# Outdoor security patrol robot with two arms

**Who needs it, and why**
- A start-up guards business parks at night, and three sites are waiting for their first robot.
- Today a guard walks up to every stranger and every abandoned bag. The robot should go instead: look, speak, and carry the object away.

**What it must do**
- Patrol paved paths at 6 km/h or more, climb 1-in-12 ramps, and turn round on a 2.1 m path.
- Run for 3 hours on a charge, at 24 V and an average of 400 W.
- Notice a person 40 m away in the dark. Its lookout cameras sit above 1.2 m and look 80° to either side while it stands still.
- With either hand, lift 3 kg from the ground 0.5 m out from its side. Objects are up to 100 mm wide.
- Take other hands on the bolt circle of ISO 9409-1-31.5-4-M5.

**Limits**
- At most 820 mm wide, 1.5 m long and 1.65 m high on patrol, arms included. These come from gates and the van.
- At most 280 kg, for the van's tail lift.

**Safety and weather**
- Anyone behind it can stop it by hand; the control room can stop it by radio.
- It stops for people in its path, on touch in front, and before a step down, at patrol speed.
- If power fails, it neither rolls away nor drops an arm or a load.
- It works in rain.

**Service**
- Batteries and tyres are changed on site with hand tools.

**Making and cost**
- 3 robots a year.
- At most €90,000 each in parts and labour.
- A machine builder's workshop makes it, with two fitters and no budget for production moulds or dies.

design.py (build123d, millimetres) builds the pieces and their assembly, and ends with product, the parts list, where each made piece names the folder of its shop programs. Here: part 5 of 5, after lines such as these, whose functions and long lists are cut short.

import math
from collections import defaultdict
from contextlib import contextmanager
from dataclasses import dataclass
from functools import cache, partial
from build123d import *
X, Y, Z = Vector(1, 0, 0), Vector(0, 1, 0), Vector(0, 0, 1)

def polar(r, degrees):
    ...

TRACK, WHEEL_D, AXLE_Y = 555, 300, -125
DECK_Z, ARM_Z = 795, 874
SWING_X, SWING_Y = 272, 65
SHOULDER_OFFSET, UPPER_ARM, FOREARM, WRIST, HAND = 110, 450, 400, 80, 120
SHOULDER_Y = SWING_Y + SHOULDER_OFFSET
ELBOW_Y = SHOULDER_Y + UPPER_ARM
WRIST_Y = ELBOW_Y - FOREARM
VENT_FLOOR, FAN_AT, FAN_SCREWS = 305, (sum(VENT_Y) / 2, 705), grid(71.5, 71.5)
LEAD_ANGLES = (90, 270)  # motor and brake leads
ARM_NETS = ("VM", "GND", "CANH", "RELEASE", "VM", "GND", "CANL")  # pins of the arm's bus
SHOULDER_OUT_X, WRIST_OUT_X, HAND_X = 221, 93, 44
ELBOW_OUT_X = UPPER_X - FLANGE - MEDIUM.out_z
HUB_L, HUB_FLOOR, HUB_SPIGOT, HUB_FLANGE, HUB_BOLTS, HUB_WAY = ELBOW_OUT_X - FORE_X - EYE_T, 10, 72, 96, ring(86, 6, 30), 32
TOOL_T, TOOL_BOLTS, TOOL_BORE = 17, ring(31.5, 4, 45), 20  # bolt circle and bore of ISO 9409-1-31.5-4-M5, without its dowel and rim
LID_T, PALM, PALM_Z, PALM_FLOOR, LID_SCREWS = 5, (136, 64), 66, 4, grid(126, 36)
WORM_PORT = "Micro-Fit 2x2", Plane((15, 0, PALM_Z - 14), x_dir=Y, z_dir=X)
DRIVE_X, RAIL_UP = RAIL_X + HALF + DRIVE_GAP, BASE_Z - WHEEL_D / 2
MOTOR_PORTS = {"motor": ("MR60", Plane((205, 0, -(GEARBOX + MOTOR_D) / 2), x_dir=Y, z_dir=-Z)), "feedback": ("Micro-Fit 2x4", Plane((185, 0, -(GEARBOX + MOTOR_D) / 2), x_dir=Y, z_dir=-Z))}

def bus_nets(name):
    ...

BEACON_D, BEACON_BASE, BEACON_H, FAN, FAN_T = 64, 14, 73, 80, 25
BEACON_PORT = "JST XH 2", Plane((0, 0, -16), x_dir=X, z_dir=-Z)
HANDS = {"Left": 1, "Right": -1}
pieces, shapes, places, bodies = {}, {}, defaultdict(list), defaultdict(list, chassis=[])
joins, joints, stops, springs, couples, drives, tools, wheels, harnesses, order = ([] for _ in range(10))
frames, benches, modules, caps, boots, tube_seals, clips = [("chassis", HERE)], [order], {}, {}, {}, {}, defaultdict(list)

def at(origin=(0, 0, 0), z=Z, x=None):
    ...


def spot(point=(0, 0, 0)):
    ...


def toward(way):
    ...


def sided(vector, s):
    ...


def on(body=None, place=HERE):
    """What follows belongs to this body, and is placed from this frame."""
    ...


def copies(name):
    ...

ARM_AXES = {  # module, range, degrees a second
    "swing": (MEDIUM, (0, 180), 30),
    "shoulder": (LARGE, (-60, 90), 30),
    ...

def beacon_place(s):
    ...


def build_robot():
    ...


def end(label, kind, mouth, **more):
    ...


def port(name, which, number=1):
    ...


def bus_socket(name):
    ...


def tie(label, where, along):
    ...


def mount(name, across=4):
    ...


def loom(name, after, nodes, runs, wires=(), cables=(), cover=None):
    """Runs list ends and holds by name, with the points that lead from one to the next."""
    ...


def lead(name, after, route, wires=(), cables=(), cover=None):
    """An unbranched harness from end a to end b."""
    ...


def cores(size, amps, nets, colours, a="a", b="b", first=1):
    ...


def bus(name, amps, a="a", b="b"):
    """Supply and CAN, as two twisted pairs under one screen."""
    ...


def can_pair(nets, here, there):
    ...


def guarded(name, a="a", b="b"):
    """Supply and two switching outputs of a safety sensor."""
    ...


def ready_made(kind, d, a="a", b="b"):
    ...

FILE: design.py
def wire_side(side, s, number):
    left = lambda *points: [sided(p, s) for p in points]
    with on(place=at((s * DRIVE_X, AXLE_Y, WHEEL_D / 2), X * s, Y)):
        motor = {which: end(f"Wheel motor-{number}", *socket_of) for which, socket_of in MOTOR_PORTS.items()}
    after = f"@{side} wheel drive"
    lead(f"{side} wheel motor", after, [port("Wheel driver", "motor", number), *left((85, 92, 305), (42, 82, 265), (42, 80, 185)), motor["motor"]], cores("AWG12 silicone", 30, "UVW", "red white black"))
    lead(f"{side} wheel feedback", after, [port("Wheel driver", "feedback", number), *left((90, 105, 288), (55, 90, 265), (55, 68, 185)), motor["feedback"]],
         cores("AWG24", 0.4, ("+5V", "0V", "A", "B", "INDEX", "TEMP", "BRAKE+", "BRAKE-"), "red black yellow green blue white orange brown"), cover="braid")
    lead(f"{side} wheel bus", "@rack", [bus_socket(f"{side} wheel"), *left((120, 212, 650), (175, 222, 570), (185, 240, 330)), port("Wheel driver", f"{side} bus", number)], cables=bus(f"{side} wheel", 0.8))
    scanner = partial(port, "Rear scanner", number=number)
    lead(f"{side} scanner", "Floor sensor-1", [port("Safety relay", f"{side} scanner"), *left((120, 295, 675), (165, 295, 600), (175, 298, 490)), scanner("safe")], guarded(side), cover="braid")
    lead(f"{side} scanner data", "Floor sensor-1", [port("Computer", f"{side} scanner"), *left((168, 225, 448), (170, 280, 442)), scanner("data")], cables=ready_made("Cat6 slim patch cable", 3.8))
    lead(f"{side} side camera data", "Floor sensor-1", [port("Computer", f"{side} side"), port("Side camera", "data", number)], cables=ready_made("USB cable", 3.5))
    with on(place=beacon_place(s)):
        beacon = end(f"Beacon base-{number}", *BEACON_PORT)
    fan = end(f"Fan-{number}", "lead", Plane((s * (VENT_FLOOR - 22), FAN_AT[0] - FAN / 2, FAN_AT[1] - 25), x_dir=Z, z_dir=-Y))
    nodes = {"board": bus_socket(f"{side} flank"), "rail": mount(f"{side} rail"), "post": mount(f"{side} post"), "beacon": beacon, "fan": fan}
    loom(f"{side} flank", f"@{side} flank", nodes, [["board", *left((100, 170, 720)), "rail"], ["rail", *left((200, 110, 680)), "post", *left((270, -150, 700)), "beacon"], ["rail", *left((225, 250, 665), (235, 380, 665)), "fan"]],
         [wire for load in ("beacon", "fan") for wire in cores("AWG24", 0.15, (f"{side.upper()}_FLANK", "GND"), "red black", "board", load)])


def wire_arm(side, s, number):
    rim, bore = {}, {}
    for axis in ARM_AXES:
        m, _, place, n = modules[f"{side} {axis}"]
        board, (motor, brake) = f"{m.name} driver board-{n}", LEAD_ANGLES
        with on(place=place):
            pads = lambda ref: {"board": board, "ref": ref, "out": toward(Z)}
            coils = end(f"{m.name} windings-{n}", "lead", Plane((*polar(m.stator / 2 - 3.3, motor), m.stack_z[0] - m.overhang), x_dir=X, z_dir=-Z))
            lead(f"{side} {axis} motor", f"@{side} {axis} board", [coils, spot((*polar(m.lead_r, motor), m.plate_z)), pads("J3")], cores("AWG20 PTFE", m.amps, "UVW", "red white black"), cover="shrink")
            coil = end(f"{m.name} brake-{n}", "lead", Plane((*polar(m.brake_d / 2 - 0.8, brake), m.plate_z), x_dir=X, z_dir=-Z))
            lead(f"{side} {axis} brake", f"@{side} {axis} board", [coil, pads("J4")], cores("AWG26 PTFE", 0.3, ("BRAKE", "GND"), "red blue"), cover="shrink")  # sleeved only where it passes the end plate
            rim[axis] = [boots[f"{side} {axis}"], {"board": board, "ref": "J2", "after": caps[f"{side} {axis}"]}]
            bore[axis] = [{"board": board, "ref": "J1", "fitted_in_place": True}, spot((0, 0, m.board_z + 4)), tube_seals.get(f"{side} {axis}", spot((0, 0, m.out_z)))]
    left = lambda *points: [sided(p, s) for p in points]

    def arm_lead(name, after, route, amps, nets=ARM_NETS):
        """Each pole has two fine-stranded wires and two contacts; those for AWG18 bear 6.5 A each."""
        route = [route[0] | {"amps": 6.5}, *route[1:-1], route[-1] | {"amps": 6.5}]
        wires = [[nets[k - 1], f"a.{k}", f"b.{k}", f"AWG18 PTFE flex {colour}", amps / 2] for k, colour in ((1, "red"), (2, "black"), (5, "red"), (6, "black"))]
        lead(f"{side} {name}", after, route, wires + [[nets[3], "a.4", "b.4", "AWG24 PTFE flex violet", 1.2]], [can_pair(nets[2::4], (3, 7), (3, 7))], "sleeve")

    arm_lead("arm supply", f"@{side} swing module", [bus_socket(f"{side} arm"), *left((105, 80, 670)), *rim["swing"]], 13, [a if a == b else f"{a}>{b}" for a, b in zip(bus_nets(f"{side} arm"), ARM_NETS)])
    arm_lead("turret", f"@{side} upper arm", [*bore["swing"], *left((SWING_X - 8, SWING_Y, 848), (216, SWING_Y + 3, 860)), *clips[f"{side} turret"], *left((194, SHOULDER_Y - 30, ARM_Z), (202, SHOULDER_Y - 3, ARM_Z)), *bore["shoulder"][::-1]], 12)
    arm_lead("upper arm", f"@{side} elbow module", [*rim["shoulder"][::-1], *clips[f"{side} upper arm"], *rim["elbow"]], 9)
    arm_lead("forearm", f"@{side} forearm", [*bore["elbow"], *left((198, ELBOW_Y - 12, ARM_Z), (ELBOW_OUT_X - HUB_WAY, ELBOW_Y - 45, ARM_Z)), *clips[f"{side} forearm"], *rim["wrist pitch"]], 7)
    arm_lead("wrist", f"@{side} wrist roll module", [*bore["wrist pitch"], *left((85, WRIST_Y + 8, ARM_Z)), tie(f"Wrist plate-{number}", (s * 85, WRIST_Y + 25, ARM_Z + 2.5), Y), *left((92, WRIST_Y + 58, 895), (102, WRIST_Y + 45, 930)), *rim["wrist roll"]], 4)
    with on(place=at((s * HAND_X, WRIST_Y - WRIST, ARM_Z), -Y, Z)):
        lead(f"{side} hand", f"Gripper lid-{number}", [*bore["wrist roll"], spot((3, 0, TOOL_T + LID_T)), *clips[f"{side} hand"], spot((45, 0, 40)), end(f"Gripper servo-{number}", *WORM_PORT)],
             cores("AWG18 PTFE flex", 1, ARM_NETS, "red black"), [can_pair(ARM_NETS[2::4], (3, 7), (3, 4))], "sleeve")


def arms(**angles):
    return {f"{hand.lower()} {name.replace('_', ' ')}": angle for hand in HANDS for name, angle in angles.items()}


if __name__ == "__main__":
    build_robot()
    assembly = Compound(children=[
        *copies("Base rail"),  # Base rail
        *copies("Cross tube"),  # Cross tube
        *copies("Front tube"),  # Front tube
        *copies("Castor plate"),  # Castor plate
        *copies("Rear castor plate"),  # Rear castor plate
        *copies("Lip post"),  # Lip post
        *copies("Floor pan"),  # Floor pan
        *copies("Front post"),  # Front post
        *copies("Middle post"),  # Middle post
        *copies("Rear post"),  # Rear post
        *copies("Shoulder plate"),  # Shoulder plate
        *copies("Top rail"),  # Top rail
        *copies("Tail tube"),  # Tail tube
        *copies("Mast post"),  # Mast post
        *copies("Mast stay"),  # Mast stay
        *copies("Neck plate"),  # Neck plate
        *copies("Hip bar"),  # Hip bar
        *copies("Corner strut"),  # Corner strut
        *copies("Outrigger"),  # Outrigger
        *copies("Spring bracket"),  # Spring bracket
        *copies("Scanner wing"),  # Scanner wing
        *copies("Short tab"),  # Short tab
        *copies("Long tab"),  # Long tab
        *copies("Back strap"),  # Back strap
        *copies("Pivot shaft"),  # Pivot shaft
        *copies("Spring pin 8x40"),  # Spring pin 8x40
        *copies("Spring pin 8x24"),  # Spring pin 8x24
        *copies("Tray guide"),  # Tray guide
        *copies("Cap screw M4x12"),  # Cap screw M4x12
        *copies("Clinch nut"),  # Clinch nut
        *copies("Tray keeper"),  # Tray keeper
        *copies("Cap screw M5x20"),  # Cap screw M5x20
        *copies("Tie mount"),  # Tie mount
        *copies("Rubber mount"),  # Rubber mount
        *copies("Power shelf"),  # Power shelf
        *copies("Standoff M6x150"),  # Standoff M6x150
        *copies("Wheel driver"),  # Wheel driver
        *copies("Cap screw M4x8"),  # Cap screw M4x8
        *copies("Contactor"),  # Contactor
        *copies("Main breaker"),  # Main breaker
        *copies("Fuse box"),  # Fuse box
        *copies("Charge socket"),  # Charge socket
        *copies("Release switch"),  # Release switch
        *copies("Breaker link"),  # Breaker link
        *copies("Nut M6"),  # Nut M6
        *copies("Stud cap"),  # Stud cap
        *copies("Contactor link"),  # Contactor link
        *copies("Fuse link"),  # Fuse link
        *copies("Computer shelf"),  # Computer shelf
        *copies("Computer"),  # Computer
        *copies("Brake chopper"),  # Brake chopper
        *copies("Top shelf"),  # Top shelf
        *copies("Cap screw M6x12"),  # Cap screw M6x12
        *copies("Safety relay"),  # Safety relay
        *copies("Radio"),  # Radio
        *copies("Standoff M3x10"),  # Standoff M3x10
        *copies("Bus board"),  # Bus board
        *copies("Cap screw M3x6"),  # Cap screw M3x6
        *copies("Cap screw M6x10"),  # Cap screw M6x10
        *copies("Rear scanner"),  # Rear scanner
        *copies("Side camera"),  # Side camera
        *copies("Standoff M4x70"),  # Standoff M4x70
        *copies("Floor sensor"),  # Floor sensor
        *copies("Parallel key"),  # Parallel key
        *copies("Slide washer"),  # Slide washer
        *copies("Left drive plate"),  # Left drive plate
        *copies("Axle housing"),  # Axle housing
        *copies("Cap screw M6x20"),  # Cap screw M6x20
        *copies("Axle"),  # Axle
        *copies("Bearing 6005 inner ring"),  # Bearing 6005 inner ring
        *copies("Bearing 6005 outer ring"),  # Bearing 6005 outer ring
        *copies("Bearing spacer"),  # Bearing spacer
        *copies("Seal cap"),  # Seal cap
        *copies("Cap screw M4x16"),  # Cap screw M4x16
        *copies("Lip seal"),  # Lip seal
        *copies("Seal race"),  # Seal race
        *copies("Wheel gearbox"),  # Wheel gearbox
        *copies("Gearbox sleeve"),  # Gearbox sleeve
        *copies("Wheel motor"),  # Wheel motor
        *copies("Cap screw M6x25"),  # Cap screw M6x25
        *copies("Pivot hub"),  # Pivot hub
        *copies("Pivot bush"),  # Pivot bush
        *copies("Lower spring seat"),  # Lower spring seat
        *copies("Drive spring"),  # Drive spring
        *copies("Upper spring seat"),  # Upper spring seat
        *copies("Cap screw M6x50"),  # Cap screw M6x50
        *copies("Hub washer"),  # Hub washer
        *copies("Lock washer"),  # Lock washer
        *copies("Cap screw M8x20"),  # Cap screw M8x20
        *copies("Guide spool"),  # Guide spool
        *copies("Cap screw M8x25"),  # Cap screw M8x25
        *copies("Wheel hub"),  # Wheel hub
        *copies("Rim half"),  # Rim half
        *copies("Tyre"),  # Tyre
        *copies("Castor top"),  # Castor top
        *copies("Castor fork"),  # Castor fork
        *copies("Castor wheel"),  # Castor wheel
        *copies("Cap screw M8x12"),  # Cap screw M8x12
        *copies("Shoulder mount"),  # Shoulder mount
        *copies("Elbow housing"),  # Elbow housing
        *copies("Elbow stator"),  # Elbow stator
        *copies("Elbow windings"),  # Elbow windings
        *copies("Elbow reducer case"),  # Elbow reducer case
        *copies("Elbow reducer output"),  # Elbow reducer output
        *copies("Elbow wave generator"),  # Elbow wave generator
        *copies("Elbow rotor shaft"),  # Elbow rotor shaft
        *copies("Cap screw M3x35"),  # Cap screw M3x35
        *copies("Elbow rotor"),  # Elbow rotor
        *copies("Spring pin 3x6"),  # Spring pin 3x6
        *copies("Cap screw M4x14"),  # Cap screw M4x14
        *copies("Elbow end plate"),  # Elbow end plate
        *copies("Elbow brake"),  # Elbow brake
        *copies("Elbow brake disc"),  # Elbow brake disc
        *copies("Cap screw M2.5x8"),  # Cap screw M2.5x8
        *copies("Elbow code ring"),  # Elbow code ring
        *copies("Elbow cable tube"),  # Elbow cable tube
        *copies("Output magnet"),  # Output magnet
        *copies("Tube seal"),  # Tube seal
        *copies("Standoff M2.5x5"),  # Standoff M2.5x5
        *copies("Elbow driver board"),  # Elbow driver board
        *copies("Tube bush"),  # Tube bush
        *copies("Cap screw M2.5x5"),  # Cap screw M2.5x5
        *copies("Cap screw M4x25"),  # Cap screw M4x25
        *copies("O-ring 77x2"),  # O-ring 77x2
        *copies("Swing seal"),  # Swing seal
        *copies("Right drive plate"),  # Right drive plate
        *copies("Battery tray"),  # Battery tray
        *copies("Battery"),  # Battery
        *copies("Terminal fuse"),  # Terminal fuse
        *copies("Battery strap"),  # Battery strap
        *copies("Battery pad"),  # Battery pad
        *copies("Cap screw M5x8"),  # Cap screw M5x8
        *copies("Deck"),  # Deck
        *copies("Button screw M5x8"),  # Button screw M5x8
        *copies("Deck seal"),  # Deck seal
        *copies("Neck housing"),  # Neck housing
        *copies("Bearing 6805 inner ring"),  # Bearing 6805 inner ring
        *copies("Bearing 6805 outer ring"),  # Bearing 6805 outer ring
        *copies("Neck spacer"),  # Neck spacer
        *copies("Neck spindle"),  # Neck spindle
        *copies("Pulley 48T bore 28"),  # Pulley 48T bore 28
        *copies("Set screw M4x8"),  # Set screw M4x8
        *copies("Circlip"),  # Circlip
        *copies("Pan servo"),  # Pan servo
        *copies("Pan servo shaft"),  # Pan servo shaft
        *copies("Washer M4"),  # Washer M4
        *copies("Pulley 16T bore 8"),  # Pulley 16T bore 8
        *copies("Set screw M4x6"),  # Set screw M4x6
        *copies("Timing belt"),  # Timing belt
        *copies("Standoff M4x100"),  # Standoff M4x100
        *copies("Shoulder cowl"),  # Shoulder cowl
        *copies("Button screw M4x8"),  # Button screw M4x8
        *copies("Pan plate"),  # Pan plate
        *copies("Neck collar"),  # Neck collar
        *copies("Cap screw M4x10"),  # Cap screw M4x10
        *copies("Tilt shaft"),  # Tilt shaft
        *copies("Bearing 6804 inner ring"),  # Bearing 6804 inner ring
        *copies("Bearing 6804 outer ring"),  # Bearing 6804 outer ring
        *copies("Motor yoke"),  # Motor yoke
        *copies("Idler yoke"),  # Idler yoke
        *copies("Cap screw M5x16"),  # Cap screw M5x16
        *copies("Pulley 48T bore 20"),  # Pulley 48T bore 20
        *copies("Tilt servo"),  # Tilt servo
        *copies("Tilt servo shaft"),  # Tilt servo shaft
        *copies("Head cradle"),  # Head cradle
        *copies("Head camera"),  # Head camera
        *copies("Crown"),  # Crown
        *copies("Insert M4"),  # Insert M4
        *copies("Visor"),  # Visor
        *copies("Light bar"),  # Light bar
        *copies("Lamp board"),  # Lamp board
        *copies("Cap screw M3x20"),  # Cap screw M3x20
        *copies("Aerial"),  # Aerial
        *copies("Left cheek"),  # Left cheek
        *copies("Ear window"),  # Ear window
        *copies("Left upper ear panel"),  # Left upper ear panel
        *copies("Left lower ear panel"),  # Left lower ear panel
        *copies("Right cheek"),  # Right cheek
        *copies("Right upper ear panel"),  # Right upper ear panel
        *copies("Right lower ear panel"),  # Right lower ear panel
        *copies("Insert boss"),  # Insert boss
        *copies("Insert M5"),  # Insert M5
        *copies("Cap screw M5x12"),  # Cap screw M5x12
        *copies("Left side insert"),  # Left side insert
        *copies("Side low boss"),  # Side low boss
        *copies("Side middle boss"),  # Side middle boss
        *copies("Side high boss"),  # Side high boss
        *copies("Left torso side"),  # Left torso side
        *copies("Right side insert"),  # Right side insert
        *copies("Right torso side"),  # Right torso side
        *copies("Back low boss"),  # Back low boss
        *copies("Back high boss"),  # Back high boss
        *copies("Torso back"),  # Torso back
        *copies("Stop button"),  # Stop button
        *copies("Panel nut M22"),  # Panel nut M22
        *copies("Button screw M5x10"),  # Button screw M5x10
        *copies("Sensor plate"),  # Sensor plate
        *copies("Front scanner"),  # Front scanner
        *copies("Loudspeaker"),  # Loudspeaker
        *copies("Sonar"),  # Sonar
        *copies("Standoff M4x80"),  # Standoff M4x80
        *copies("Microwave detector"),  # Microwave detector
        *copies("Chest camera"),  # Chest camera
        *copies("Apron low boss"),  # Apron low boss
        *copies("Apron middle boss"),  # Apron middle boss
        *copies("Apron high boss"),  # Apron high boss
        *copies("Apron"),  # Apron
        *copies("Bib boss"),  # Bib boss
        *copies("Chest boss"),  # Chest boss
        *copies("Chest"),  # Chest
        *copies("Chest window"),  # Chest window
        *copies("Front panel low boss"),  # Front panel low boss
        *copies("Front panel high boss"),  # Front panel high boss
        *copies("Front panel"),  # Front panel
        *copies("Scanner hood"),  # Scanner hood
        *copies("Scanner pane"),  # Scanner pane
        *copies("Hole plug"),  # Hole plug
        *copies("Front lip"),  # Front lip
        *copies("Cap screw M8x35"),  # Cap screw M8x35
        *copies("Safety edge"),  # Safety edge
        *copies("Turret base"),  # Turret base
        *copies("Turret cheek"),  # Turret cheek
        *copies("Cable clip 5.5"),  # Cable clip 5.5
        *copies("Shoulder eye"),  # Shoulder eye
        *copies("Spring pin 8x30"),  # Spring pin 8x30
        *copies("Elbow eye"),  # Elbow eye
        *copies("Upper arm tube"),  # Upper arm tube
        *copies("Button screw M6x16"),  # Button screw M6x16
        *copies("Rivet nut"),  # Rivet nut
        *copies("Shoulder housing"),  # Shoulder housing
        *copies("Shoulder stator"),  # Shoulder stator
        *copies("Shoulder windings"),  # Shoulder windings
        *copies("Shoulder reducer case"),  # Shoulder reducer case
        *copies("Shoulder reducer output"),  # Shoulder reducer output
        *copies("Shoulder wave generator"),  # Shoulder wave generator
        *copies("Shoulder rotor shaft"),  # Shoulder rotor shaft
        *copies("Cap screw M4x40"),  # Cap screw M4x40
        *copies("Shoulder rotor"),  # Shoulder rotor
        *copies("Shoulder end plate"),  # Shoulder end plate
        *copies("Shoulder brake"),  # Shoulder brake
        *copies("Shoulder brake disc"),  # Shoulder brake disc
        *copies("Shoulder code ring"),  # Shoulder code ring
        *copies("Shoulder cable tube"),  # Shoulder cable tube
        *copies("Shoulder driver board"),  # Shoulder driver board
        *copies("Cap screw M5x30"),  # Cap screw M5x30
        *copies("O-ring 93x2"),  # O-ring 93x2
        *copies("Button screw M5x16"),  # Button screw M5x16
        *copies("Forearm root"),  # Forearm root
        *copies("Wrist eye"),  # Wrist eye
        *copies("Forearm tube"),  # Forearm tube
        *copies("Elbow hub"),  # Elbow hub
        *copies("Snap bush"),  # Snap bush
        *copies("Wrist housing"),  # Wrist housing
        *copies("Wrist stator"),  # Wrist stator
        *copies("Wrist windings"),  # Wrist windings
        *copies("Wrist reducer case"),  # Wrist reducer case
        *copies("Wrist reducer output"),  # Wrist reducer output
        *copies("Wrist wave generator"),  # Wrist wave generator
        *copies("Wrist rotor shaft"),  # Wrist rotor shaft
        *copies("Wrist rotor"),  # Wrist rotor
        *copies("Cap screw M3x12"),  # Cap screw M3x12
        *copies("Wrist end plate"),  # Wrist end plate
        *copies("Wrist brake"),  # Wrist brake
        *copies("Wrist brake disc"),  # Wrist brake disc
        *copies("Wrist code ring"),  # Wrist code ring
        *copies("Wrist cable tube"),  # Wrist cable tube
        *copies("Wrist driver board"),  # Wrist driver board
        *copies("O-ring 65x2"),  # O-ring 65x2
        *copies("Wrist plate"),  # Wrist plate
        *copies("Cap screw M3x10"),  # Cap screw M3x10
        *copies("Wrist ring"),  # Wrist ring
        *copies("Tool flange"),  # Tool flange
        *copies("Cap screw M3x16"),  # Cap screw M3x16
        *copies("Gripper lid"),  # Gripper lid
        *copies("Cable clip 4.5"),  # Cable clip 4.5
        *copies("Gripper body"),  # Gripper body
        *copies("Gripper servo"),  # Gripper servo
        *copies("Gripper servo shaft"),  # Gripper servo shaft
        *copies("Cap screw M3x8"),  # Cap screw M3x8
        *copies("Jaw rail"),  # Jaw rail
        *copies("Jaw carriage"),  # Jaw carriage
        *copies("Jaw"),  # Jaw
        *copies("Pinion"),  # Pinion
        *copies("Set screw M4x5"),  # Set screw M4x5
        *copies("Rack"),  # Rack
        *copies("Cap screw M3x14"),  # Cap screw M3x14
        *copies("Finger"),  # Finger
        *copies("Grip pad"),  # Grip pad
        *copies("Wrist cap"),  # Wrist cap
        *copies("Cable boot"),  # Cable boot
        *copies("Forearm cover"),  # Forearm cover
        *copies("Hub plug"),  # Hub plug
        *copies("Elbow cap"),  # Elbow cap
        *copies("Shoulder cap"),  # Shoulder cap
        *copies("Left arm cover"),  # Left arm cover
        *copies("Left elbow cover"),  # Left elbow cover
        *copies("Elbow grille"),  # Elbow grille
        *copies("Left turret cover"),  # Left turret cover
        *copies("Cover washer"),  # Cover washer
        *copies("Left flank panel"),  # Left flank panel
        *copies("Left slot window"),  # Left slot window
        *copies("Left tail vent"),  # Left tail vent
        *copies("Fan"),  # Fan
        *copies("Button screw M4x12"),  # Button screw M4x12
        *copies("Cover screw"),  # Cover screw
        *copies("Left flank"),  # Left flank
        *copies("Left corner bumper"),  # Left corner bumper
        *copies("Beacon base"),  # Beacon base
        *copies("Beacon lens"),  # Beacon lens
        *copies("Panel nut M20"),  # Panel nut M20
        *copies("Right arm cover"),  # Right arm cover
        *copies("Right elbow cover"),  # Right elbow cover
        *copies("Right turret cover"),  # Right turret cover
        *copies("Right flank panel"),  # Right flank panel
        *copies("Right slot window"),  # Right slot window
        *copies("Right tail vent"),  # Right tail vent
        *copies("Right flank"),  # Right flank
        *copies("Right corner bumper"),  # Right corner bumper
        *copies("Rear hatch"),  # Rear hatch
        *copies("Rear window"),  # Rear window
        *copies("Standoff M5x12"),  # Standoff M5x12
        *copies("Rear skirt"),  # Rear skirt
    ])
    product = {
        "name": "Security patrol robot with two folding arms",
        "yearly": 3,
        "pieces": pieces,
        "bodies": dict(bodies),
        "joins": joins,
        "joints": joints,
        "stops": stops,
        "springs": springs,
        "couples": couples,
        "drives": drives,
        "tools": tools,
        "rolls": {"along": [0, -1, 0], "wheels": wheels},
        "harnesses": harnesses,
        "order": order,
        "show": [
            {"light": True, "seconds": 0.3},
            {"move": {"roll": 600, "pan": -55}, "seconds": 1.5},
            {"move": {"pan": 60, "tilt": -18, **arms(swing=90, shoulder=20, wrist_pitch=-90)}, "seconds": 1.5},
            {"move": arms(elbow=150), "seconds": 1.3},
            {"move": arms(shoulder=-35, wrist_pitch=-25, wrist_roll=90, grip=340), "seconds": 1.3},
            {"move": arms(grip=120), "seconds": 0.5},
            {"move": {"pan": 0, "tilt": 10, **arms(shoulder=90, elbow=70, wrist_pitch=20, wrist_roll=0)}, "seconds": 1.5},
            {"move": arms(swing=180), "seconds": 1.5},
        ],
        "spec": {"size": [None, None, 1500], "grams": 250000, "volts": 24, "watts": 400, "run_hours": 3},
    }
